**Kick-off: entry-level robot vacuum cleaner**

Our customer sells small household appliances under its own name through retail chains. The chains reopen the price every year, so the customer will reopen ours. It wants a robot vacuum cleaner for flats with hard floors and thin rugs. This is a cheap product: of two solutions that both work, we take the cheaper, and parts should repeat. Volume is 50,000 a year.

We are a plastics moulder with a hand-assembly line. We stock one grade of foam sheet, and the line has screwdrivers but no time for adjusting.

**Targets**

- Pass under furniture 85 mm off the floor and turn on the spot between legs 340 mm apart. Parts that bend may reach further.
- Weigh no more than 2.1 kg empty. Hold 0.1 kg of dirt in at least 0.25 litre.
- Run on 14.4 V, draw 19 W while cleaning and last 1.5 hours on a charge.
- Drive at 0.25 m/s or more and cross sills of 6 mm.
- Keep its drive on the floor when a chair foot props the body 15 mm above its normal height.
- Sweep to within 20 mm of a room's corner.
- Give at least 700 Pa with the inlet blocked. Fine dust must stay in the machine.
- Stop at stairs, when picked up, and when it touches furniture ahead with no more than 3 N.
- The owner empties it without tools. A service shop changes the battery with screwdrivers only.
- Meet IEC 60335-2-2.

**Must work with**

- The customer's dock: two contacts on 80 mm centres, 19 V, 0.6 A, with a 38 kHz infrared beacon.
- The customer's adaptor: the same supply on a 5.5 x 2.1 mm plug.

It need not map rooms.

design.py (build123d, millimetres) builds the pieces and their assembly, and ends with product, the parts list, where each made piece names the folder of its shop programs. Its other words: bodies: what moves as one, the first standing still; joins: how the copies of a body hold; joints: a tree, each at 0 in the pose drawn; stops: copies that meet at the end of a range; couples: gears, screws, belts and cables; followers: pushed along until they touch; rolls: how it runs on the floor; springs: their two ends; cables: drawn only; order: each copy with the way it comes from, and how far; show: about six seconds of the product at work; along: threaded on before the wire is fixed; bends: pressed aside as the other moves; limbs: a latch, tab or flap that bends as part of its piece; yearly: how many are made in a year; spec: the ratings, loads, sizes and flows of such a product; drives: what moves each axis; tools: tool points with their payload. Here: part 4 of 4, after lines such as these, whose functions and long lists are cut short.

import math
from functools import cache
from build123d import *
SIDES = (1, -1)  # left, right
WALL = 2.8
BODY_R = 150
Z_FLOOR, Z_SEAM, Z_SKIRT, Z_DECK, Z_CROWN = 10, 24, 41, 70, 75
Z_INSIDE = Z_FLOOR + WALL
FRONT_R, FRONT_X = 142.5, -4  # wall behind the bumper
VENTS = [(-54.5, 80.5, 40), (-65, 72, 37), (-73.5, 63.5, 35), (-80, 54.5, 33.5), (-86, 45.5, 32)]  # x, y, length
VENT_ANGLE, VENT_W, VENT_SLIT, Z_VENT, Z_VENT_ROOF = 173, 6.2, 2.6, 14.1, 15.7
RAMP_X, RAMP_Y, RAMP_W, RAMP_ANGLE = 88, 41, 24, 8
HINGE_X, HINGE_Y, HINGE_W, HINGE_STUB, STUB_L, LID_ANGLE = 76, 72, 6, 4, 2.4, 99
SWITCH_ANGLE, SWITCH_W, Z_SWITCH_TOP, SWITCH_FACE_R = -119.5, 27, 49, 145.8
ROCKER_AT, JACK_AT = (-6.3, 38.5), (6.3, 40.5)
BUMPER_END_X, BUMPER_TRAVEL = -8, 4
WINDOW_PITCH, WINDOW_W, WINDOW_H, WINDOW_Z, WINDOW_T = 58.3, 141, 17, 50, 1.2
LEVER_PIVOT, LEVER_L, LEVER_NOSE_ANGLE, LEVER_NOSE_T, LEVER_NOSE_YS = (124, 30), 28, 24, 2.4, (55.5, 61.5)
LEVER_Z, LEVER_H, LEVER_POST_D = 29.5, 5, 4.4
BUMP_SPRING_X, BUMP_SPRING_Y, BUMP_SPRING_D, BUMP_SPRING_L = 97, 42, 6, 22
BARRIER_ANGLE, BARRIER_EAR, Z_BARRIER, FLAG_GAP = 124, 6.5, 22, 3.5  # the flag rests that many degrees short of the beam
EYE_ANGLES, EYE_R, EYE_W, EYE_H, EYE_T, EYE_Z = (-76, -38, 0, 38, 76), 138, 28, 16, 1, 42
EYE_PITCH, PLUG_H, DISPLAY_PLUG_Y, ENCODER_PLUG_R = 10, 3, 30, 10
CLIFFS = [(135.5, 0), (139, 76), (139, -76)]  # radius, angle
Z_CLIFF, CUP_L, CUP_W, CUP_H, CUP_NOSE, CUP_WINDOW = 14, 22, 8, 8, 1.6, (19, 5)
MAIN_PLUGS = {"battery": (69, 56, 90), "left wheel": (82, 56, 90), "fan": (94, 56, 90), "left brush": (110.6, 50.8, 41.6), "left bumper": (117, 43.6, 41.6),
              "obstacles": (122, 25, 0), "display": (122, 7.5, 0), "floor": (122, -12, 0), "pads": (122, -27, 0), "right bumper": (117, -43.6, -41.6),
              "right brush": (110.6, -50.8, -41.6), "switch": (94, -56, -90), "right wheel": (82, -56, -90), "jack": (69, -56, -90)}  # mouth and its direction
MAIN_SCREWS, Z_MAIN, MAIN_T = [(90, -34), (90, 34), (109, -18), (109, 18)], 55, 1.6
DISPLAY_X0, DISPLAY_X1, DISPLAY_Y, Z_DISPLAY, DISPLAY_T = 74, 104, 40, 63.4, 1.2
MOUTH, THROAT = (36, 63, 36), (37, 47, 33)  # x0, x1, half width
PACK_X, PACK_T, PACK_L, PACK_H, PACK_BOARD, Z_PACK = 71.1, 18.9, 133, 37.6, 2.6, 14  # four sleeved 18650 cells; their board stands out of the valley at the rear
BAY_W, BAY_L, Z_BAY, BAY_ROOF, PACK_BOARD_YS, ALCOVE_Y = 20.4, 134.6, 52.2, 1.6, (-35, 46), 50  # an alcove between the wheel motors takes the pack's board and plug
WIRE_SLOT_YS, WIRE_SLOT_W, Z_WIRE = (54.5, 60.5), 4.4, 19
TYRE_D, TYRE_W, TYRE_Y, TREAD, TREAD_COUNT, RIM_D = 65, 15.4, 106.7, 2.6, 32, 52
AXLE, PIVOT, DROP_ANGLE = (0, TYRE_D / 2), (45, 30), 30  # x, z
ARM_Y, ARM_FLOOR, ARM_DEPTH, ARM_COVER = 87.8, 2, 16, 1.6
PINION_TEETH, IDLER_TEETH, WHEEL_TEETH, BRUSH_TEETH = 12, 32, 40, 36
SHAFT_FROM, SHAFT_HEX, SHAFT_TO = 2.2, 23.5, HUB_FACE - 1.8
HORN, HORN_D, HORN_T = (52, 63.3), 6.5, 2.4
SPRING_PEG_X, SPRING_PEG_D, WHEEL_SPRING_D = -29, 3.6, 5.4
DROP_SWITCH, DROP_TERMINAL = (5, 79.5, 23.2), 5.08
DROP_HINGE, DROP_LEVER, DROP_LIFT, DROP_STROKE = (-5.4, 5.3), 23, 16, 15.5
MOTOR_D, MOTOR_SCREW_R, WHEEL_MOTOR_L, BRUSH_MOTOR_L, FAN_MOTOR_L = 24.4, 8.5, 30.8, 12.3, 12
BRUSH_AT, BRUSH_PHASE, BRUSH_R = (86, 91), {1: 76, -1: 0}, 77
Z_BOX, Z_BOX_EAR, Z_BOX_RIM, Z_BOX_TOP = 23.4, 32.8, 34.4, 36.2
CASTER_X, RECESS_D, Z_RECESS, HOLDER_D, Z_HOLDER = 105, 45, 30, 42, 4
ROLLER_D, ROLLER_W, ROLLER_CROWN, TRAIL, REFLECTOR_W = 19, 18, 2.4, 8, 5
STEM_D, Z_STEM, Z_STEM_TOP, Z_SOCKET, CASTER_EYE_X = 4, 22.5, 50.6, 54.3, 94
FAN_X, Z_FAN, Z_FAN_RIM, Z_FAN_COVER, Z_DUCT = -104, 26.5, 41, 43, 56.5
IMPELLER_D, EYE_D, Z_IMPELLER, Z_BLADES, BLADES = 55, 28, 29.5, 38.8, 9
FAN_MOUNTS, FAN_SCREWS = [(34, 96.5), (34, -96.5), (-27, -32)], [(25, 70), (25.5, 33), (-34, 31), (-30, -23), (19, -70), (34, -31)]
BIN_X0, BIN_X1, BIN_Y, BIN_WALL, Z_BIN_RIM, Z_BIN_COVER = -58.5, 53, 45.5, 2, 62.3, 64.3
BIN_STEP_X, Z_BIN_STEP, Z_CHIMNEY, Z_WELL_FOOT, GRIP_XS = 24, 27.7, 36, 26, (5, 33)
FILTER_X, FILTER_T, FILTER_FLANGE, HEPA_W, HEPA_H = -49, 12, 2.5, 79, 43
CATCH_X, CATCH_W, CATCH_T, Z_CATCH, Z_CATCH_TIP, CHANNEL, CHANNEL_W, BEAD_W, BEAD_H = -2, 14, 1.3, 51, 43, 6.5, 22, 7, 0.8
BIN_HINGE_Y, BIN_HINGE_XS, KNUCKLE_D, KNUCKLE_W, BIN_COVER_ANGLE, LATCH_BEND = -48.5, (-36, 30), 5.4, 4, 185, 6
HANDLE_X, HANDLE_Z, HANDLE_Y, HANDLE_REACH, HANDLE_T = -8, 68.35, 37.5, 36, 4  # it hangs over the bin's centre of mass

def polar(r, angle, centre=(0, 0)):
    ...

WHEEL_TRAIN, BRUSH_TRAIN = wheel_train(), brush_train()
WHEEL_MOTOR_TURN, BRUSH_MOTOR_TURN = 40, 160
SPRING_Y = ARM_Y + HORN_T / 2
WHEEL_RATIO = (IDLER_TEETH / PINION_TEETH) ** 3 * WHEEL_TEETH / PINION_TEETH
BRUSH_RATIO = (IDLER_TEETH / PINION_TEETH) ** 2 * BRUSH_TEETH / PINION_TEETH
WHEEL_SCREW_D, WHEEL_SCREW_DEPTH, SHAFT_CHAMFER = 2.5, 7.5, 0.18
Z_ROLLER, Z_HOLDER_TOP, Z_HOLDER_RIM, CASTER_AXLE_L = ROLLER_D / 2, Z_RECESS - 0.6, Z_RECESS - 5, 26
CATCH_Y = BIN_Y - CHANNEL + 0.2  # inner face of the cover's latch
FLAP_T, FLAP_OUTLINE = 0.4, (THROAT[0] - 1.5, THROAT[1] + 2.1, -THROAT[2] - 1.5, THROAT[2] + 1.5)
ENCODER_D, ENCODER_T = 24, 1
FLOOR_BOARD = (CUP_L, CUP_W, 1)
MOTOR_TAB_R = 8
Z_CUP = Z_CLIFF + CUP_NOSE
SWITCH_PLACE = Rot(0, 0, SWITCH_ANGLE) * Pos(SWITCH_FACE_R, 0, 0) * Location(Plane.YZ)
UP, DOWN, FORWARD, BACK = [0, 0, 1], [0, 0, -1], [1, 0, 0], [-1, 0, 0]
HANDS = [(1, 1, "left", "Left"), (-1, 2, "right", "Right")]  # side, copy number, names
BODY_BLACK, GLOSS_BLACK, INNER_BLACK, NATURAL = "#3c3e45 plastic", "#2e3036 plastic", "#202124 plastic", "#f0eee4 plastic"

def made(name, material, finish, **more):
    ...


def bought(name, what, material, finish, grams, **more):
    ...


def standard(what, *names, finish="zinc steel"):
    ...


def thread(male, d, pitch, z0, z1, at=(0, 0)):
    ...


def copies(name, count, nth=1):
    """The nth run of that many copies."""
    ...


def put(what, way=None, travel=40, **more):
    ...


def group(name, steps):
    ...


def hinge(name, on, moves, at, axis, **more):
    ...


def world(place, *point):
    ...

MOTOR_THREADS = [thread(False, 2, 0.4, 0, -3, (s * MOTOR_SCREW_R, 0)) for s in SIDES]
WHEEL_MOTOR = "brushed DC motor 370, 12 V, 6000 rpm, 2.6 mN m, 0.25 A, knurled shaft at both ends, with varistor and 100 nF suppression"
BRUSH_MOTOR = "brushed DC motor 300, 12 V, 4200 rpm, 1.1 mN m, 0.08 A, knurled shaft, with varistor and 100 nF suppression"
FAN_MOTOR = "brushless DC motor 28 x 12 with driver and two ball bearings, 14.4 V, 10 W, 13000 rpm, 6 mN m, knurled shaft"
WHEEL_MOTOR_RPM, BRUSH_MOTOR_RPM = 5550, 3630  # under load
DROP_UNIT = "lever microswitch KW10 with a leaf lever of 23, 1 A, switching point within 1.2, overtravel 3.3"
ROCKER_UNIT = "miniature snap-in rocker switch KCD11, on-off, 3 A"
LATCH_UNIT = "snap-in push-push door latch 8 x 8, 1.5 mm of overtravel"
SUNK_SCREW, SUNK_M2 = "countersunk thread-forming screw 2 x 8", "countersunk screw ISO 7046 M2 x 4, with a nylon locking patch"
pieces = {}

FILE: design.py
for entry in [
    *(made(n, "ABS", BODY_BLACK) for n in ("Chassis", "Battery hatch", "Scraper clamp", "Top shell", "Bumper", "Bumper retainer")),
    *(made(n, "ABS", GLOSS_BLACK) for n in ("Top cover", "Lid")),
    *(made(n, "ABS", "#d9dadc paint") for n in ("Trim ring", "Key panel")),
    *(made(n, "ABS", INNER_BLACK) for n in ("Switch panel", "Wheel hub", "Caster roller", "Sensor cup", "Obstacle hood", "Fan housing", "Fan cover", "Fan duct")),
    *(made(f"{hand} {n}", "ABS", INNER_BLACK) for hand in ("Left", "Right") for n in ("arm case", "arm cover", "wheel housing", "brush case", "brush cover")),
    *(made(n, "ABS", "#9a9da3 plastic") for n in ("Filter frame", "Bin handle")),
    *(made(n, "ABS", "clear") for n in ("Dust bin", "Bin cover")),
    *(made(n, "PC", "#101114 plastic") for n in ("Bumper window", "Display lens")),
    made("Sensor window", "PC", "clear"),
    made("Roller reflector", "ABS", "white plastic"),
    *(made(f"{drive} {n}", "acetal (POM)", NATURAL) for drive in ("Wheel", "Brush") for n in ("pinion", "compound gear", "output gear")),
    *(made(n, "acetal (POM)", NATURAL) for n in ("Bumper lever", "Fan impeller", "Impeller shroud")),
    made("Caster holder", "acetal (POM)", INNER_BLACK),
    made("Brush hub", "PP", "#2a2b2f plastic"),
    made("Scraper", "TPE", "black rubber"),
    made("Tyre", "rubber NR", "#5d5e63 rubber"),
    made("Buffer strip", "rubber EPDM", "#2a2c31 rubber"),
    made("Bin flap", "rubber EPDM", "#707277 rubber"),
    *(made(n, "foam", "#45464a foam") for n in ("Inlet seal", "Fan seal", "Filter seal", "Bin gasket", "Exhaust foam")),
    made("Charging pad", "brass C260", "nickel", set=True),
    made("Wheel shaft", "cold-heading steel C10C", "zinc steel", threads=[thread(False, WHEEL_SCREW_D, 0.45, SHAFT_TO, SHAFT_TO - WHEEL_SCREW_DEPTH)]),
    made("Caster stem", "free-cutting steel 11SMnPb30", "zinc steel"),
    *(made(n, "spring steel", "steel") for n in ("Wheel spring", "Bumper spring")),
    made("Touch spring", "spring steel", "nickel"),
    *(made(n, "FR4", "green") for n in ("Main board", "Display board", "Encoder board")),
    *(made(n, "FR4", "black") for n in ("Obstacle board", "Floor sensor board")),
    standard("TAPPING 2.9x9.5", "Body screw", "Housing screw", "Fan mount screw"),
    standard("TAPPING 2.2x9.5", "Gearbox screw", "Fan cover screw"),
    standard("TAPPING 2.2x9.5", "Bumper screw", finish="blackened steel"),
    standard("TAPPING 2.2x6.5", "Hatch screw", "Main board screw", "Cover screw", "Display screw", "Barrier screw", "Brush screw"),
    bought("Wheel screw", "pan head screw ISO 7045 M2.5 x 8, with a nylon locking patch", "steel", "zinc steel", 0.5, threads=[thread(True, WHEEL_SCREW_D, 0.45, 0, -8)]),
    standard("ISO4035 M8x1", "Jack nut"),
    standard("JACK 5.5x2.1", "Charging jack", finish="black plastic"),
    *(standard(f"ISO2338 2x{length}", n, finish="steel") for n, length in (("Wheel gear pin", 16), ("Brush gear pin", 14), ("Caster axle", CASTER_AXLE_L))),
    *(bought(n, "knurled pin 2 x 8", "steel", "zinc steel", 0.2) for n in ("Handle pin", "Bin hinge pin")),
    *(bought(n, "washer head thread-forming screw 2.2 x 6.5", "steel", "zinc steel", 0.4, threads=[thread(True, 2.2, -1, 0, -6.5)]) for n in ("Lever screw", "Clip screw")),
    *(bought(n, SUNK_SCREW, "steel", "blackened steel", 0.2, threads=[thread(True, 2, -0.9, -1, -8)]) for n in ("Scraper screw", "Arm screw")),
    *(bought(f"{n} motor screw", SUNK_M2, "steel", "zinc steel", 0.12, threads=[thread(True, 2, 0.4, -1, -4)]) for n in ("Wheel", "Brush", "Fan")),
    bought("Wheel motor", WHEEL_MOTOR, "steel", "zinc steel", 36, threads=MOTOR_THREADS),
    bought("Wheel motor rotor", WHEEL_MOTOR, "steel", "steel", 16),
    bought("Brush motor", BRUSH_MOTOR, "steel", "zinc steel", 16, threads=MOTOR_THREADS),
    bought("Brush motor rotor", BRUSH_MOTOR, "steel", "steel", 6),
    bought("Fan motor", FAN_MOTOR, "steel", "zinc steel", 22, threads=MOTOR_THREADS),
    bought("Fan motor rotor", FAN_MOTOR, "steel", "steel", 10),
    bought("Encoder magnet", "encoder magnet ring 11 x 2 x 2, 6 poles, on a plastic hub", "bonded neodymium", "#2b2b2b plastic", 1),
    bought("Wheel bush", "sintered bronze bush 5 x 9 x 5", "sintered bronze SINT-A50, oil-soaked", "bronze", 1.45),
    bought("Battery pack", "lithium-ion battery pack 14.4 V 2.4 Ah, four 18650 cells, with protection board, 10k thermistor and 3-way PH socket", "lithium-ion cells in PVC sleeve", "#2f6fd0 plastic", 195),
    bought("Drop switch", DROP_UNIT, "pbt", "black plastic", 0.5),
    bought("Drop switch lever", DROP_UNIT, "stainless steel 301", "stainless steel", 0.1),
    bought("Power switch", ROCKER_UNIT, "pa66", "black plastic", 1.4),
    bought("Power switch rocker", ROCKER_UNIT, "pa66", "black plastic", 0.5),
    bought("Bumper light barrier", "slotted photo-interrupter with mounting ear and leads, 3.3 V", "PC", "black plastic", 0.9),
    bought("Lid latch", LATCH_UNIT, "acetal (POM)", "black plastic", 0.5),
    bought("Lid latch catch", LATCH_UNIT, "acetal (POM)", "black plastic", 0.15, flexible=True),
    bought("Latch strike", "strike for a push-push door latch, with a barbed shank", "acetal (POM)", "black plastic", 0.1),
    bought("Caster clip", "hairpin spring clip, wire 0.8, 20 long", "spring steel", "steel", 0.15, flexible=True),
    bought("Brush felt seal", "felt washer 11.5 x 7 x 1.3", "felt", "grey felt", 0.02),
    bought("Bristle tuft", "tuft of nylon bristles 0.2 x 52", "PA6", "#17181a plastic", 0.3, flexible=True),
    bought("HEPA filter", f"pleated HEPA filter element {HEPA_W} x {HEPA_H} x 10", "polypropylene fibre", "white", 6),
    bought("Primary filter mesh", "woven nylon filter mesh, 100 um", "PA6", "#c9cbce plastic", 0.4),
]:
    pieces.update(entry)

bodies = {
    "chassis": ["Chassis-1"],
    "bumper": ["Bumper-1", "Buffer strip-1", "Bumper retainer-1", *copies("Bumper window", 3), *copies("Bumper screw", 6)],
    "lid": ["Lid-1", "Latch strike-1"],
    "bin": ["Dust bin-1", "Bin flap-1", "Filter frame-1", "Primary filter mesh-1", "HEPA filter-1", "Filter seal-1"],
    "bin cover": ["Bin cover-1", "Bin gasket-1", *copies("Bin hinge pin", 2)],
    "bin handle": ["Bin handle-1", *copies("Handle pin", 2)],
    "caster": ["Caster holder-1", "Caster stem-1", "Caster axle-1"],
    "caster roller": ["Caster roller-1", *copies("Roller reflector", 2)],
    "impeller": ["Fan motor rotor-1", "Fan impeller-1", "Impeller shroud-1"],
    "rocker": ["Power switch rocker-1"],
}
joints = [
    {"name": "bumper", "type": "slide", "on": "chassis", "moves": "bumper", "at": [BODY_R, 0, WINDOW_Z], "axis": BACK, "range": [0, BUMPER_TRAVEL]},
    hinge("lid", "chassis", "lid", (HINGE_X, 0, Z_DECK), (0, 1, 0), range=[0, LID_ANGLE], holds_by=["Lid latch catch-1", "Latch strike-1"]),
    # The shut lid holds the bin down on the inlet's seal; with the lid open it only stands in its well
    {"name": "bin", "type": "slide", "on": "chassis", "moves": "bin", "at": [0, 0, Z_INSIDE], "axis": UP, "range": [0, 70], "comes_out": True, "after": {"lid": LID_ANGLE}, "holds_by": "hand"},
    hinge("bin cover", "bin", "bin cover", (0, BIN_HINGE_Y, Z_BIN_RIM), FORWARD, range=[0, BIN_COVER_ANGLE], after={"lid": LID_ANGLE, "bin": 70, "bin latch": LATCH_BEND}, holds_by=["Bin cover-1", "Dust bin-1"]),
    hinge("bin handle", "bin cover", "bin handle", (HANDLE_X, 0, HANDLE_Z), (0, -1, 0), range=[0, 180], after={"lid": LID_ANGLE}, holds_by="hand"),
    {"name": "caster", "type": "turn-slide", "on": "chassis", "moves": "caster", "at": [CASTER_X, 0, Z_RECESS], "axis": DOWN, "range": {"slide": [0, 30], "turn": [0, 360]},
     "comes_out": True, "lifted": True, "holds_by": ["Caster clip-1", "Caster stem-1"]},
    hinge("caster roller", "caster", "caster roller", (CASTER_X - TRAIL, 0, Z_ROLLER), (0, 1, 0)),
    hinge("fan", "chassis", "impeller", (FAN_X, 0, Z_IMPELLER), DOWN),
    hinge("power switch", "chassis", "rocker", world(SWITCH_PLACE, *ROCKER_AT, 0.75), (*polar(-1, SWITCH_ANGLE + 90), 0), range=[0, 22], holds_by=["Power switch-1", "Power switch rocker-1"]),
]
joins = [
    *([a, "Chassis-1", "glue"] for a in copies("Sensor cup", 4) + copies("Exhaust foam", 2)),
    *([a, b, "glue"] for a, b in zip(copies("Floor sensor board", 4), copies("Sensor cup", 4))),
    *([a, "Chassis-1", "stake"] for a in copies("Charging pad", 2)),  # their tabs are folded over
    *([a, "Top shell-1", "glue"] for a in [*copies("Obstacle board", 5), "Trim ring-1", "Key panel-1", "Display lens-1"]),
    *([a, "Display board-1", "solder"] for a in copies("Touch spring", 4)),
    *([a, "Bumper-1", "glue"] for a in copies("Bumper window", 3) + ["Buffer strip-1"]),
    *([a, "Bin handle-1", "press"] for a in copies("Handle pin", 2)),
    *([a, "Bin cover-1", "press"] for a in copies("Bin hinge pin", 2)),
    *([a, f"Sensor cup-{n}", "glue"] for n in range(1, 5) for a in copies("Sensor window", 2, n)),
    *([a, b, "glue"] for a, b in zip(copies("Obstacle hood", 5), copies("Obstacle board", 5))),
    *([a, "Caster roller-1", "glue"] for a in copies("Roller reflector", 2)),
    ["Inlet seal-1", "Battery hatch-1", "glue"], ["Fan seal-1", "Fan duct-1", "glue"], ["Power switch-1", "Switch panel-1", "snap"],
    ["Lid latch-1", "Top shell-1", "snap"], ["Latch strike-1", "Lid-1", "press"], ["Caster stem-1", "Caster holder-1", "press"], ["Caster axle-1", "Caster holder-1", "snap"],
    ["Fan impeller-1", "Fan motor rotor-1", "press"], ["Impeller shroud-1", "Fan impeller-1", "weld"], ["Fan duct-1", "Fan cover-1", "weld"],  # both welds are ultrasonic
    ["Bin flap-1", "Dust bin-1", "glue"],  # along its front edge only, so that the air lifts the rest
    ["Bin gasket-1", "Bin cover-1", "glue"], ["Primary filter mesh-1", "Filter frame-1", "glue"], ["HEPA filter-1", "Filter frame-1", "press"], ["Filter seal-1", "Filter frame-1", "glue"],
]
stops = [{"joint": "bumper", "at": at, "between": ["Bumper-1", "Chassis-1"]} for at in (0, BUMPER_TRAVEL)]
stops += [{"joint": "lid", "at": LID_ANGLE, "between": ["Lid-1", "Top shell-1"]}, {"joint": "bin", "at": 0, "between": ["Dust bin-1", "Chassis-1"]}]
stops += [{"joint": "caster.slide", "at": 0, "between": ["Caster stem-1", "Chassis-1"]}, {"joint": "bin cover", "at": BIN_COVER_ANGLE, "between": ["Bin cover-1", "Dust bin-1"]}]
drives = [{"joint": "fan", "by": ["Fan motor-1", "Fan motor rotor-1"], "rated": 0.006, "peak": 0.012, "speed": 13000 * 6}]
bends = [["Lid latch catch-1", "Latch strike-1"], ["Caster clip-1", "Caster stem-1"]]
couples, followers, springs, units = [], [], [], []

for s, n, hand, Hand in HANDS:
    out, inward, lateral = [0, s, 0], [0, -s, 0], (0, 1, 0)
    case, cover, housing, box, box_cover = (f"{Hand} {name}-1" for name in ("arm case", "arm cover", "wheel housing", "brush case", "brush cover"))
    gears, pins, bushes, box_gears, box_pins = copies("Wheel compound gear", 3, n), copies("Wheel gear pin", 3, n), copies("Wheel bush", 2, n), copies("Brush compound gear", 2, n), copies("Brush gear pin", 2, n)
    tufts, arm = copies("Bristle tuft", 3, n), f"{hand} gear arm"

    # suspension arm, wheel and their gears
    bodies[arm] = [case, cover, *pins, *bushes, f"Wheel motor-{n}", f"Encoder board-{n}", *copies("Arm screw", 4, n), *copies("Wheel motor screw", 2, n)]
    bodies[f"{hand} wheel"] = [f"{name}-{n}" for name in ("Wheel output gear", "Wheel shaft", "Wheel hub", "Tyre", "Wheel screw")]
    bodies[f"{hand} drop switch lever"] = [f"Drop switch lever-{n}"]
    joints.append(hinge(f"{hand} suspension", "chassis", arm, (PIVOT[0], s * ARM_Y, PIVOT[1]), (0, -1, 0), range=[0, DROP_ANGLE], lifted=True, holds_by="load"))
    joints.append(hinge(f"{hand} wheel", arm, f"{hand} wheel", (AXLE[0], s * (TYRE_Y + TYRE_W / 2), AXLE[1]), lateral))
    joints.append(hinge(f"{hand} drop switch", "chassis", f"{hand} drop switch lever", (DROP_SWITCH[0] + DROP_HINGE[0], s * DROP_SWITCH[1], DROP_SWITCH[2] + DROP_HINGE[1]), lateral, range=[0, DROP_STROKE]))
    followers.append({"joint": f"{hand} drop switch", "between": [f"Drop switch lever-{n}", case], "toward": -1})
    stops += [{"joint": f"{hand} suspension", "at": 0, "between": [case, housing]}, {"joint": f"{hand} suspension", "at": DROP_ANGLE, "between": [case, "Chassis-1"]}]
    springs.append({"copy": f"Wheel spring-{n}", "from": ["chassis", [SPRING_PEG_X + SPRING_PEG_D / 2, s * SPRING_Y, HORN[1]]], "to": [arm, [HORN[0] - HORN_D / 2, s * SPRING_Y, HORN[1]]]})
    ahead_joint, ahead_gear, teeth = f"{hand} wheel", f"Wheel output gear-{n}", WHEEL_TEETH
    for name, at, members in zip(("gear 3", "gear 2", "gear 1", "motor"), WHEEL_TRAIN[1:], [[g] for g in gears[::-1]] + [[f"Wheel pinion-{n}", f"Wheel motor rotor-{n}", f"Encoder magnet-{n}"]]):
        name = f"{hand} wheel {name}"
        bodies[name] = members
        joints.append(hinge(name, arm, name, (at[0], s * (ARM_Y + 4), at[1]), lateral))
        couples.append({"follows": name, "drive": ahead_joint, "ratio": -teeth / PINION_TEETH, "between": [members[0], ahead_gear]})
        ahead_joint, ahead_gear, teeth = name, members[0], IDLER_TEETH
    drives.append({"joint": f"{hand} wheel", "by": [f"Wheel motor-{n}", f"Wheel motor rotor-{n}"], "rated": 0.13, "peak": 0.45, "speed": round(WHEEL_MOTOR_RPM / WHEEL_RATIO) * 6})
    joins += [[a, case, "press"] for a in pins + bushes[:1]] + [[bushes[1], cover, "press"], [f"Encoder board-{n}", f"Wheel motor-{n}", "solder"], [f"Drop switch-{n}", "Chassis-1", "press"]]
    joins += [[f"{a}-{n}", f"{b}-{n}", "press"] for a, b in (("Wheel pinion", "Wheel motor rotor"), ("Encoder magnet", "Wheel motor rotor"), ("Wheel output gear", "Wheel shaft"), ("Brush pinion", "Brush motor rotor"))]
    joins.append([f"Tyre-{n}", f"Wheel hub-{n}", "press"])  # it is stretched over the hub and its keys
    units += [
        group(f"{hand} output", [put(f"Wheel shaft-{n}"), put(f"Wheel output gear-{n}", out)]),
        group(f"{hand} arm cover", [put(cover), put(bushes[1], inward)]),
        group(f"{hand} tyred wheel", [put(f"Wheel hub-{n}"), put(f"Tyre-{n}", out)]),
        group(f"{hand} wheel module", [
            put(case), put(pins + bushes[:1], out), put([f"Wheel motor-{n}", f"Wheel motor rotor-{n}"], inward), put(copies("Wheel motor screw", 2, n), out), put(f"Wheel pinion-{n}", out),
            *(put(g, out) for g in gears), put(f"@{hand} output", out), put(f"@{hand} arm cover", out), put(copies("Arm screw", 4, n), out),
            put(f"@{hand} tyred wheel", out), put(f"Wheel screw-{n}", out), put(f"Encoder board-{n}", inward), put(f"Encoder magnet-{n}", inward)]),
    ]

    # side brush and its gears
    inward_turn = (0, 0, -s)
    bodies[f"{hand} brush"] = [f"{name}-{n}" for name in ("Brush output gear", "Brush hub", "Brush screw", "Brush felt seal")] + tufts
    joints.append(hinge(f"{hand} brush", "chassis", f"{hand} brush", (BRUSH_AT[0], s * BRUSH_AT[1], Z_BOX), inward_turn))
    ahead_joint, ahead_gear, teeth = f"{hand} brush", f"Brush output gear-{n}", BRUSH_TEETH
    for name, at, members in zip(("gear 2", "gear 1", "motor"), BRUSH_TRAIN[1:], [[g] for g in box_gears] + [[f"Brush pinion-{n}", f"Brush motor rotor-{n}"]]):
        name = f"{hand} brush {name}"
        bodies[name] = members
        joints.append(hinge(name, "chassis", name, (at[0], s * at[1], Z_BOX_EAR), inward_turn))
        couples.append({"follows": name, "drive": ahead_joint, "ratio": -teeth / PINION_TEETH, "between": [members[0], ahead_gear]})
        ahead_joint, ahead_gear, teeth = name, members[0], IDLER_TEETH
    drives.append({"joint": f"{hand} brush", "by": [f"Brush motor-{n}", f"Brush motor rotor-{n}"], "rated": 0.02, "peak": 0.06, "speed": round(BRUSH_MOTOR_RPM / BRUSH_RATIO) * 6})
    joins += [[a, box, "press"] for a in box_pins] + [[f"Brush hub-{n}", t, "overmould"] for t in tufts]
    bends += [[t, other] for t in tufts for other in ("Scraper-1", f"Tyre-{n}")]
    units += [
        group(f"{hand} brush motor", [put(box_cover), put([f"Brush motor-{n}", f"Brush motor rotor-{n}"], UP), put(copies("Brush motor screw", 2, n), DOWN), put(f"Brush pinion-{n}", DOWN)]),
        group(f"{hand} brush drive", [put(box), put(box_pins, UP), put(f"Brush output gear-{n}", UP), *(put(g, UP) for g in box_gears), put(f"@{hand} brush motor", UP)]),
        group(f"{hand} side brush", [put(tufts), put(f"Brush hub-{n}", UP)]),
    ]

    # bumper lever
    bodies[f"{hand} bumper lever"] = [f"Bumper lever-{n}"]
    joints.append(hinge(f"{hand} bumper lever", "chassis", f"{hand} bumper lever", (LEVER_PIVOT[0], s * LEVER_PIVOT[1], LEVER_Z), (0, 0, s), range=[0, 11]))
    followers.append({"joint": f"{hand} bumper lever", "between": [f"Bumper lever-{n}", "Bumper-1"], "toward": -1})
    springs.append({"copy": f"Bumper spring-{n}", "from": ["chassis", [BUMP_SPRING_X, s * BUMP_SPRING_Y, LEVER_Z]], "to": [f"{hand} bumper lever", [BUMP_SPRING_X + BUMP_SPRING_L, s * BUMP_SPRING_Y, LEVER_Z]]})
    units.append(group(f"{hand} sprung lever", [put(f"Bumper lever-{n}"), put(f"Bumper spring-{n}", BACK)]))

outward = [*polar(1, SWITCH_ANGLE), 0]
order = [
    *units,
    group("roller", [put("Caster roller-1"), put("Roller reflector-1", [0, 1, 0]), put("Roller reflector-2", [0, -1, 0]), put("Caster axle-1", [0, 1, 0])]),
    group("caster", [put("Caster holder-1"), put("Caster stem-1", UP), put("@roller", DOWN)]),
    group("impeller", [put("Fan impeller-1"), put("Impeller shroud-1", UP)]),
    group("duct", [put("Fan cover-1"), put("Fan duct-1", UP), put("Fan seal-1", FORWARD)]),
    group("fan", [put("Fan housing-1"), put(["Fan motor-1", "Fan motor rotor-1"], DOWN), put(copies("Fan motor screw", 2), UP), put("@impeller", UP), put("@duct", UP), put(copies("Fan cover screw", len(FAN_SCREWS)), UP)]),
    group("switches", [put("Switch panel-1"), put(["Power switch-1", "Power switch rocker-1"], outward), put("Charging jack-1", outward), put("Jack nut-1", [-v for v in outward])]),
    group("filter", [put("Filter frame-1"), put("Primary filter mesh-1", FORWARD), put("HEPA filter-1", BACK), put("Filter seal-1", BACK)]),
    group("bin cover", [put("Bin cover-1"), put("Bin gasket-1", DOWN), put("Bin handle-1", UP), put("Handle pin-1", [0, 1, 0]), put("Handle pin-2", [0, -1, 0])]),
    group("bin", [put("Dust bin-1"), put("Bin flap-1", UP), put("@filter", UP, 60), put("@bin cover", UP), put("Bin hinge pin-1", BACK), put("Bin hinge pin-2", FORWARD)]),
    *(group(f"obstacle sensor {n}", [put(f"Obstacle board-{n}"), put(f"Obstacle hood-{n}", [*polar(1, a), 0])]) for n, a in enumerate(EYE_ANGLES, 1)),
    group("lid", [put("Lid-1"), put("Latch strike-1", DOWN)]),
    group("display", [put("Display board-1"), put(copies("Touch spring", 4), UP)]),
    group("top", [
        put("Top shell-1"), put("@bin", UP, 70),
        put(["Lid latch-1", "Lid latch catch-1"], UP), put("@lid", UP), put("Trim ring-1", UP), put("Top cover-1", UP), put(copies("Cover screw", 6), DOWN, 60),
        put("Key panel-1", UP), put("Display lens-1", UP), put("@display", DOWN, 60), put(copies("Display screw", 2), DOWN, 60), *(put(f"@obstacle sensor {n}", DOWN) for n in range(1, 6))]),
    group("bumper", [put("Bumper-1"), *(put(f"Bumper window-{k + 2}", [*polar(1, k * WINDOW_PITCH), 0]) for k in (-1, 0, 1)), put("Buffer strip-1", FORWARD, 160)]),
    group("hatch", [put("Battery hatch-1"), put("Inlet seal-1", UP)]),
    put("Chassis-1"),
    put(copies("Charging pad", 2), [math.sin(math.radians(RAMP_ANGLE)), 0, -math.cos(math.radians(RAMP_ANGLE))]),
    put(copies("Sensor cup", 4) + copies("Exhaust foam", 2), UP, 60), put(copies("Sensor window", 8), UP, 60), put(copies("Floor sensor board", 4), UP, 60),
    put("Caster clip-1", UP), put("Clip screw-1", UP), put("@caster", DOWN, 50),
    put(copies("Bumper light barrier", 2), UP, 60), put(copies("Barrier screw", 2), UP, 60),
    *(step for _, n, hand, Hand in HANDS for step in (
        put(f"@{hand} sprung lever", UP, 60), put(f"Lever screw-{n}", UP, 60),
        put([f"Drop switch-{n}", f"Drop switch lever-{n}"], UP, 60), put(f"@{hand} wheel module", UP, 80), put(f"{Hand} wheel housing-1", UP, 60),
        put(copies("Housing screw", 3, n), UP, 60), put(f"Wheel spring-{n}", UP), put(f"@{hand} brush drive", UP, 60), put(copies("Gearbox screw", 3, n), UP, 60))),
    put("@fan", UP, 60), put(copies("Fan mount screw", 3), UP, 60), put("@switches", UP, 60),
    put("Main board-1", UP), put(copies("Main board screw", 4), UP),
    put("@top", UP, 70),  # its leads are plugged while it is held 100 above the chassis; their slack then lies in loops over the main board
    put(copies("Body screw", 6), DOWN, 80),
    put("@bumper", UP, 70), put("Bumper retainer-1", DOWN), put(copies("Bumper screw", 6), DOWN),
    put("Battery pack-1", DOWN, 60), put("@hatch", DOWN), put("Scraper-1", DOWN), put("Scraper clamp-1", DOWN), put(copies("Scraper screw", 3) + copies("Hatch screw", 2), DOWN),
    put(copies("Brush felt seal", 2), DOWN), put(["@left side brush"], DOWN), put(["@right side brush"], DOWN), put(copies("Brush screw", 2), DOWN),
]

# Supply rails and what they feed:
#   VBAT   14.4 V, 3 A at most, from the battery pack through the battery lead, a 3 A fuse and the rocker switch, which cuts every drive.
#   VIN    19 V, 0.6 A, from the jack or the two pads through a diode each to the charger, which gives the pack 0.55 A up to 16.75 V.
#          Two micropower comparators on VIN read the pack's thermistor and stop the charge outside 0 to 45 C, with the rocker on or off.
#   +3V3   0.35 A, from the main board's step-down converter: controller, display, sensors and encoders.
#   Wheel motors: an H-bridge each, pulsed down to 12 V and limited to 0.58 A; the wheel harness also carries the Hall encoder and the drop switch.
#          The arms drop for a moment when the wheels pull over a sill, so the controller takes a drop switch as a lift only after 0.3 s.
#   Brush motors: a low-side MOSFET and a resettable fuse each, 0.4 A peak, by the brush leads. Fan: its own driver, 0.7 A, with speed and tacho lines.
#   Obstacle and floor boards, light barriers and display: a harness each, to analogue and digital inputs. There are no brakes.
#   Each obstacle board also has a 38 kHz receiver with an input of its own; which of the five see the dock's beacon gives its bearing.
Z_PLUG = Z_MAIN + MAIN_T + 2.2


def lead(d, colour, start, *way, end, on="chassis", side=1, apart=0, terminal=None):
    """A wire from start along its way to its end, which may lie on another body; start and end are (point, direction). It runs that far beside the way."""
    points = [Vector(start[0]), *map(Vector, way), Vector(end[0])]
    turns = [((b - a).normalized() + (c - b).normalized()).normalized() for a, b, c in zip(points, points[1:], points[2:])]
    ways = [Vector(start[1]), *turns, Vector(end[1]).normalized()]
    beside = Vector(UP).cross(ways[0])
    for k, w in enumerate(ways):
        beside = (beside - w * beside.dot(w)).normalized()
        points[k] += beside * apart
    points[-1] = Vector(terminal) if terminal else points[-1]
    through = [["chassis", [p.X, side * p.Y, p.Z], [w.X, side * w.Y, w.Z]] for p, w in zip(points, ways)]
    through[-1][0] = on
    return {"d": d, "finish": f"{colour} plastic", "through": through}


def pair(d, colour, *way, terminals=(None, None), **more):
    """A feed, with the signal cores if there are any, and its black return."""
    return [lead(d, c, *way, apart=s * d / 2, terminal=t, **more) for s, c, t in zip(SIDES, (colour, "black"), terminals)]


def plug(name, along=0, side=1):
    """Where a lead leaves that socket of the main board, seen as on the left side."""
    x, y, angle = MAIN_PLUGS[name]
    x, y = polar(along, angle + 90, polar(-1, angle, (x, y)))
    return (x, side * y, Z_PLUG), (*polar(1, side * angle), 0)


def slotted(y):
    return [(x, y, Z_WIRE) for x in (-2, -12, -26, -39, -48)]


def behind_eye(angle, z, r=EYE_R - 6):
    return (*polar(r, angle, (FRONT_X, 0)), z)


def to_eye(angle):
    return behind_eye(angle, EYE_Z + EYE_H - 0.9, EYE_R - PLUG_H / 2), DOWN


def to_encoder():
    (x, z), (u, w) = polar(ENCODER_PLUG_R, WHEEL_MOTOR_TURN + 90, PIVOT), polar(-1, WHEEL_MOTOR_TURN + 90)
    return (x, ARM_Y - WHEEL_MOTOR_L - ENCODER_T - 1.5, z), (u, 0, w)


def service_loop(k, side=1):
    """The kth obstacle lead, from its plug through the slack that lets the top be lifted 100; seen as on the left side."""
    z, y = 62.2 + 0.95 * k, 2 * k - 4
    x0, y0, _ = MAIN_PLUGS["obstacles"]
    way = [(x0 + 3.5, y0 + y, (Z_PLUG + z) / 2), (x0 - 1, y0 + y - 1, z), (110, y0 - 7, z), (108, 0, z), (108, -24, z), (112.5, -30, z), (117, -24, z), (117, -6, z), (120, 6, z)]
    return plug("obstacles", y, side), *((x, side * y, z) for x, y, z in way)


def to_cliff(radius, angle):
    return (*polar(radius - 0.5, angle), Z_CUP + CUP_H + FLOOR_BOARD[2] + PLUG_H), DOWN


cables = [
    *pair(1.2, "red", plug("battery"), (67.6, 63, 56), (64.6, 60, 52), (63, 54, 49.8), (62.3, 46, 49.6), (62.3, 30, 49.6), (62.3, -32, 49.6), (60.6, -43, 47), (60.1, -47.3, 40), (60.2, -43, 33.6),
          end=((PACK_X - PACK_T / 2 - 1.2, PACK_BOARD_YS[0], Z_PACK + PACK_H / 2), (0, 1, 0))),  # it runs the length of the bay, so that the pack comes out to be unplugged
    *pair(1.3, "blue", plug("fan"), (88, 64, 62.5), (76, 64.4, 63.6), (58, 64.4, 63), (38, 67, 55), (17, 58.5, 33), *slotted(WIRE_SLOT_YS[0]), (-64, 49.5, 24.4), (-80, 31, 24.6), end=((FAN_X + 9.8, 9.8, 23.6), (-1, -1, 0))),
    *pair(1.4, "red", plug("switch"), (88, -64, 62.5), (76, -64.4, 63.6), (58, -64.4, 63), (38, -67, 55), (17, -58.5, 33), *slotted(-WIRE_SLOT_YS[0]), (-57, -61, 27), (-60, -78, 35), (-62, -96, 38), end=(world(SWITCH_PLACE, *ROCKER_AT, -16.5), outward),
          terminals=[world(SWITCH_PLACE, ROCKER_AT[0], ROCKER_AT[1] + y, -16.5) for y in (0, 5)]),
    *pair(1.2, "yellow", plug("jack", -2), (61, -61.5, 56.6), (50, -65.5, 51), (32, -66, 42), (14, -62, 26), *slotted(-WIRE_SLOT_YS[1]), (-53.5, -66, 26), (-53, -82, 35), (-51, -98, 39), end=(world(SWITCH_PLACE, *JACK_AT, -13), outward)),
    *pair(0.9, "white", plug("display"), (127, 11, 60.5), (127, 22, 65.6), (122, 40, 65.8), (115, 58, 65.4), (108, 61, 65.4), (106, 54, 65.4), (111, 42, 65.6), (110, 33, 66), end=((DISPLAY_X1 - 0.9, DISPLAY_PLUG_Y, Z_DISPLAY + DISPLAY_T + 1.5), BACK)),
    lead(1.2, "red", plug("pads", 1), (127.5, -25, 53), (120, -22, 44), (109, -29, 30), end=((106.6, -33, 15.8), DOWN)),
    lead(1.2, "black", plug("pads", -1), (129, -25, 53), (125, -8, 46), (123, 6, 44), (116, 18, 41), (108, 29, 30), end=((106.6, 33, 15.8), DOWN)),
    *pair(0.8, "green", *service_loop(0), (126, 10, 63), (131, 4, 63.4), end=to_eye(0)),
    *pair(0.8, "orange", plug("floor", 2), (128, -8, 52), (131, -3, 38), end=to_cliff(*CLIFFS[0])),
    *pair(0.8, "orange", plug("floor"), (128.6, -10.6, 53.6), (118, -9, 50), (101, -8, 51), end=((CASTER_EYE_X, 0, Z_RECESS + WALL + CUP_H + FLOOR_BOARD[2] + PLUG_H), DOWN)),
]
for s, n, hand, _ in HANDS:
    near, far = (2, 4) if s > 0 else (1, 3)
    eye_start = [(125, 20, 63), (126.5, 34, 61.5)] if s > 0 else [(125, -8, 63), (128.8, 0, 60), (126.5, 14, 60.5)]
    floor_start = [(128, -8, 54), (125, 14, 50)] if s > 0 else [(127, 21, 52)]
    switch_pins = [(DROP_SWITCH[0] + x, DROP_SWITCH[1] - 0.6, DROP_SWITCH[2] - 3.6) for x in (0, -DROP_TERMINAL)]  # normally open, and common under the lever's hinge
    motor_tabs = [(*polar(MOTOR_TAB_R, BRUSH_MOTOR_TURN + a, BRUSH_TRAIN[3]), Z_BOX_TOP + BRUSH_MOTOR_L + 2.5) for a in (0, 180)]
    cables += [
        *pair(1.4, "red", plug(f"{hand} wheel", 2 * s, s), (74, 62, 61), (56, 61, 60.5), (42, 58, 56), (33.5, 55, 46), end=to_encoder(), on=f"{hand} gear arm", side=s),
        *pair(0.8, "green", plug(f"{hand} wheel", -2.5 * s, s), (78, 64.2, 58.6), (58, 64.6, 58), (44, 68, 52), (28, 69, 45), (10, 68, 28), end=(switch_pins[1], (0, 1, 0)), terminals=switch_pins, side=s),
        *pair(1, "red", plug(f"{hand} brush", 0, s), (114, 62, 59), (106, 78, 60), (93, 84, 60), end=(motor_tabs[1], DOWN), terminals=motor_tabs, side=s),
        *pair(0.8, "yellow", plug(f"{hand} bumper", 0, s), (121, 50, 53), (112, 58, 44), end=((*polar(LEVER_L + 4, BARRIER_ANGLE, LEVER_PIVOT), Z_BARRIER + 10), DOWN), side=s),
        *pair(0.8, "green", *service_loop(near, s), *((x, y, z - 0.9) for x, y, z in eye_start), behind_eye(19.5, 60.2, EYE_R - 4.5), behind_eye(27, 62, EYE_R - 5), behind_eye(38, 62, EYE_R - 6), behind_eye(50, 60), behind_eye(62, 62, EYE_R - 4), behind_eye(70, 64.5, EYE_R - 3), behind_eye(74.6, 62.5, EYE_R - 1.8), end=to_eye(EYE_ANGLES[4]), side=s),
        *pair(0.8, "green", *service_loop(far, s), *eye_start, behind_eye(19.5, 61.2, EYE_R - 4.5), behind_eye(30, 63.4, EYE_R - 4.5), behind_eye(36.2, 62.2, EYE_R - 2.6), end=to_eye(EYE_ANGLES[3]), side=s),
        *pair(0.8, "orange", plug("floor", s - 3, s), *floor_start, behind_eye(18, 47), behind_eye(30, 45, EYE_R - 3.5), behind_eye(36, 46, EYE_R - 3), behind_eye(42, 52.5, EYE_R - 4), behind_eye(48, 54, EYE_R - 3), behind_eye(57, 48, EYE_R - 4), behind_eye(66, 38, EYE_R - 2), end=to_cliff(*CLIFFS[1]), side=s),
    ]

product = {
    "name": "Robot vacuum cleaner",
    "yearly": 50000,
    "pieces": pieces,
    "bodies": bodies,
    "joins": joins,
    "joints": joints,
    "stops": stops,
    "couples": couples,
    "followers": followers,
    "springs": springs,
    "bends": bends,
    "limbs": [{"name": "bin flap", "of": "Bin flap-1", "box": [[FLAP_OUTLINE[0] - 1, -BIN_Y, Z_CHIMNEY - 1], [THROAT[1] - 0.6, BIN_Y, Z_CHIMNEY + 2]], "at": [THROAT[1] - 0.6, 0, Z_CHIMNEY + FLAP_T / 2], "axis": [0, 1, 0], "range": [0, 70]},
              {"name": "bin latch", "of": "Bin cover-1", "box": [[CATCH_X - CATCH_W, CATCH_Y - 0.5, Z_CATCH_TIP - 1], [CATCH_X + CATCH_W, BIN_Y, Z_BIN_RIM]], "at": [CATCH_X, CATCH_Y + CATCH_T / 2, Z_BIN_RIM], "axis": FORWARD, "range": [0, LATCH_BEND]}],
    "drives": drives,
    "tools": [{"on": "Dust bin-1", "at": [0, 0, Z_INSIDE + BIN_WALL], "payload_kg": 0.1}],
    "rolls": {"along": FORWARD, "wheels": [["left wheel", "Tyre-1"], ["right wheel", "Tyre-2"], ["caster roller", "Caster roller-1"]]},
    "cables": cables,
    "order": order,
    "show": [
        {"move": {"roll": 450, "left brush": 1440, "right brush": 1440, "fan": 7200, "bin flap": 60}, "seconds": 2, "steady": True},
        {"move": {"bumper": BUMPER_TRAVEL}, "seconds": 0.3},
        {"move": {"roll": 330, "bumper": 0, "caster.turn": 180, "left brush": 2160, "right brush": 2160, "fan": 10800}, "seconds": 1.2},
        {"move": {"lid": LID_ANGLE, "bin flap": 0}, "seconds": 0.8},
        {"move": {"bin handle": 90}, "seconds": 0.3},
        {"move": {"bin": 70}, "seconds": 0.6},
        {"move": {"bin handle": 0, "bin latch": LATCH_BEND}, "seconds": 0.2},
        {"move": {"bin cover": 110}, "seconds": 0.5},
        {"move": {"bin cover": 0}, "seconds": 0.4},
        {"move": {"bin": 0, "bin latch": 0}, "seconds": 0.5},
        {"move": {"lid": 0}, "seconds": 0.5},
        {"move": {"left suspension": DROP_ANGLE, "right suspension": DROP_ANGLE}, "seconds": 0.6},
    ],
    "spec": {"size": [None, None, 75], "grams": 1900, "volts": 14.4, "watts": 19, "run_hours": 1.5,
             "flows": [{"of": "air", "in": [sum(MOUTH[:2]) / 2, 0, Z_FLOOR + 1], "out": [*polar(5, VENT_ANGLE, VENTS[1][:2]), Z_FLOOR + 1], "open": {"bin flap": 60}}]},
}
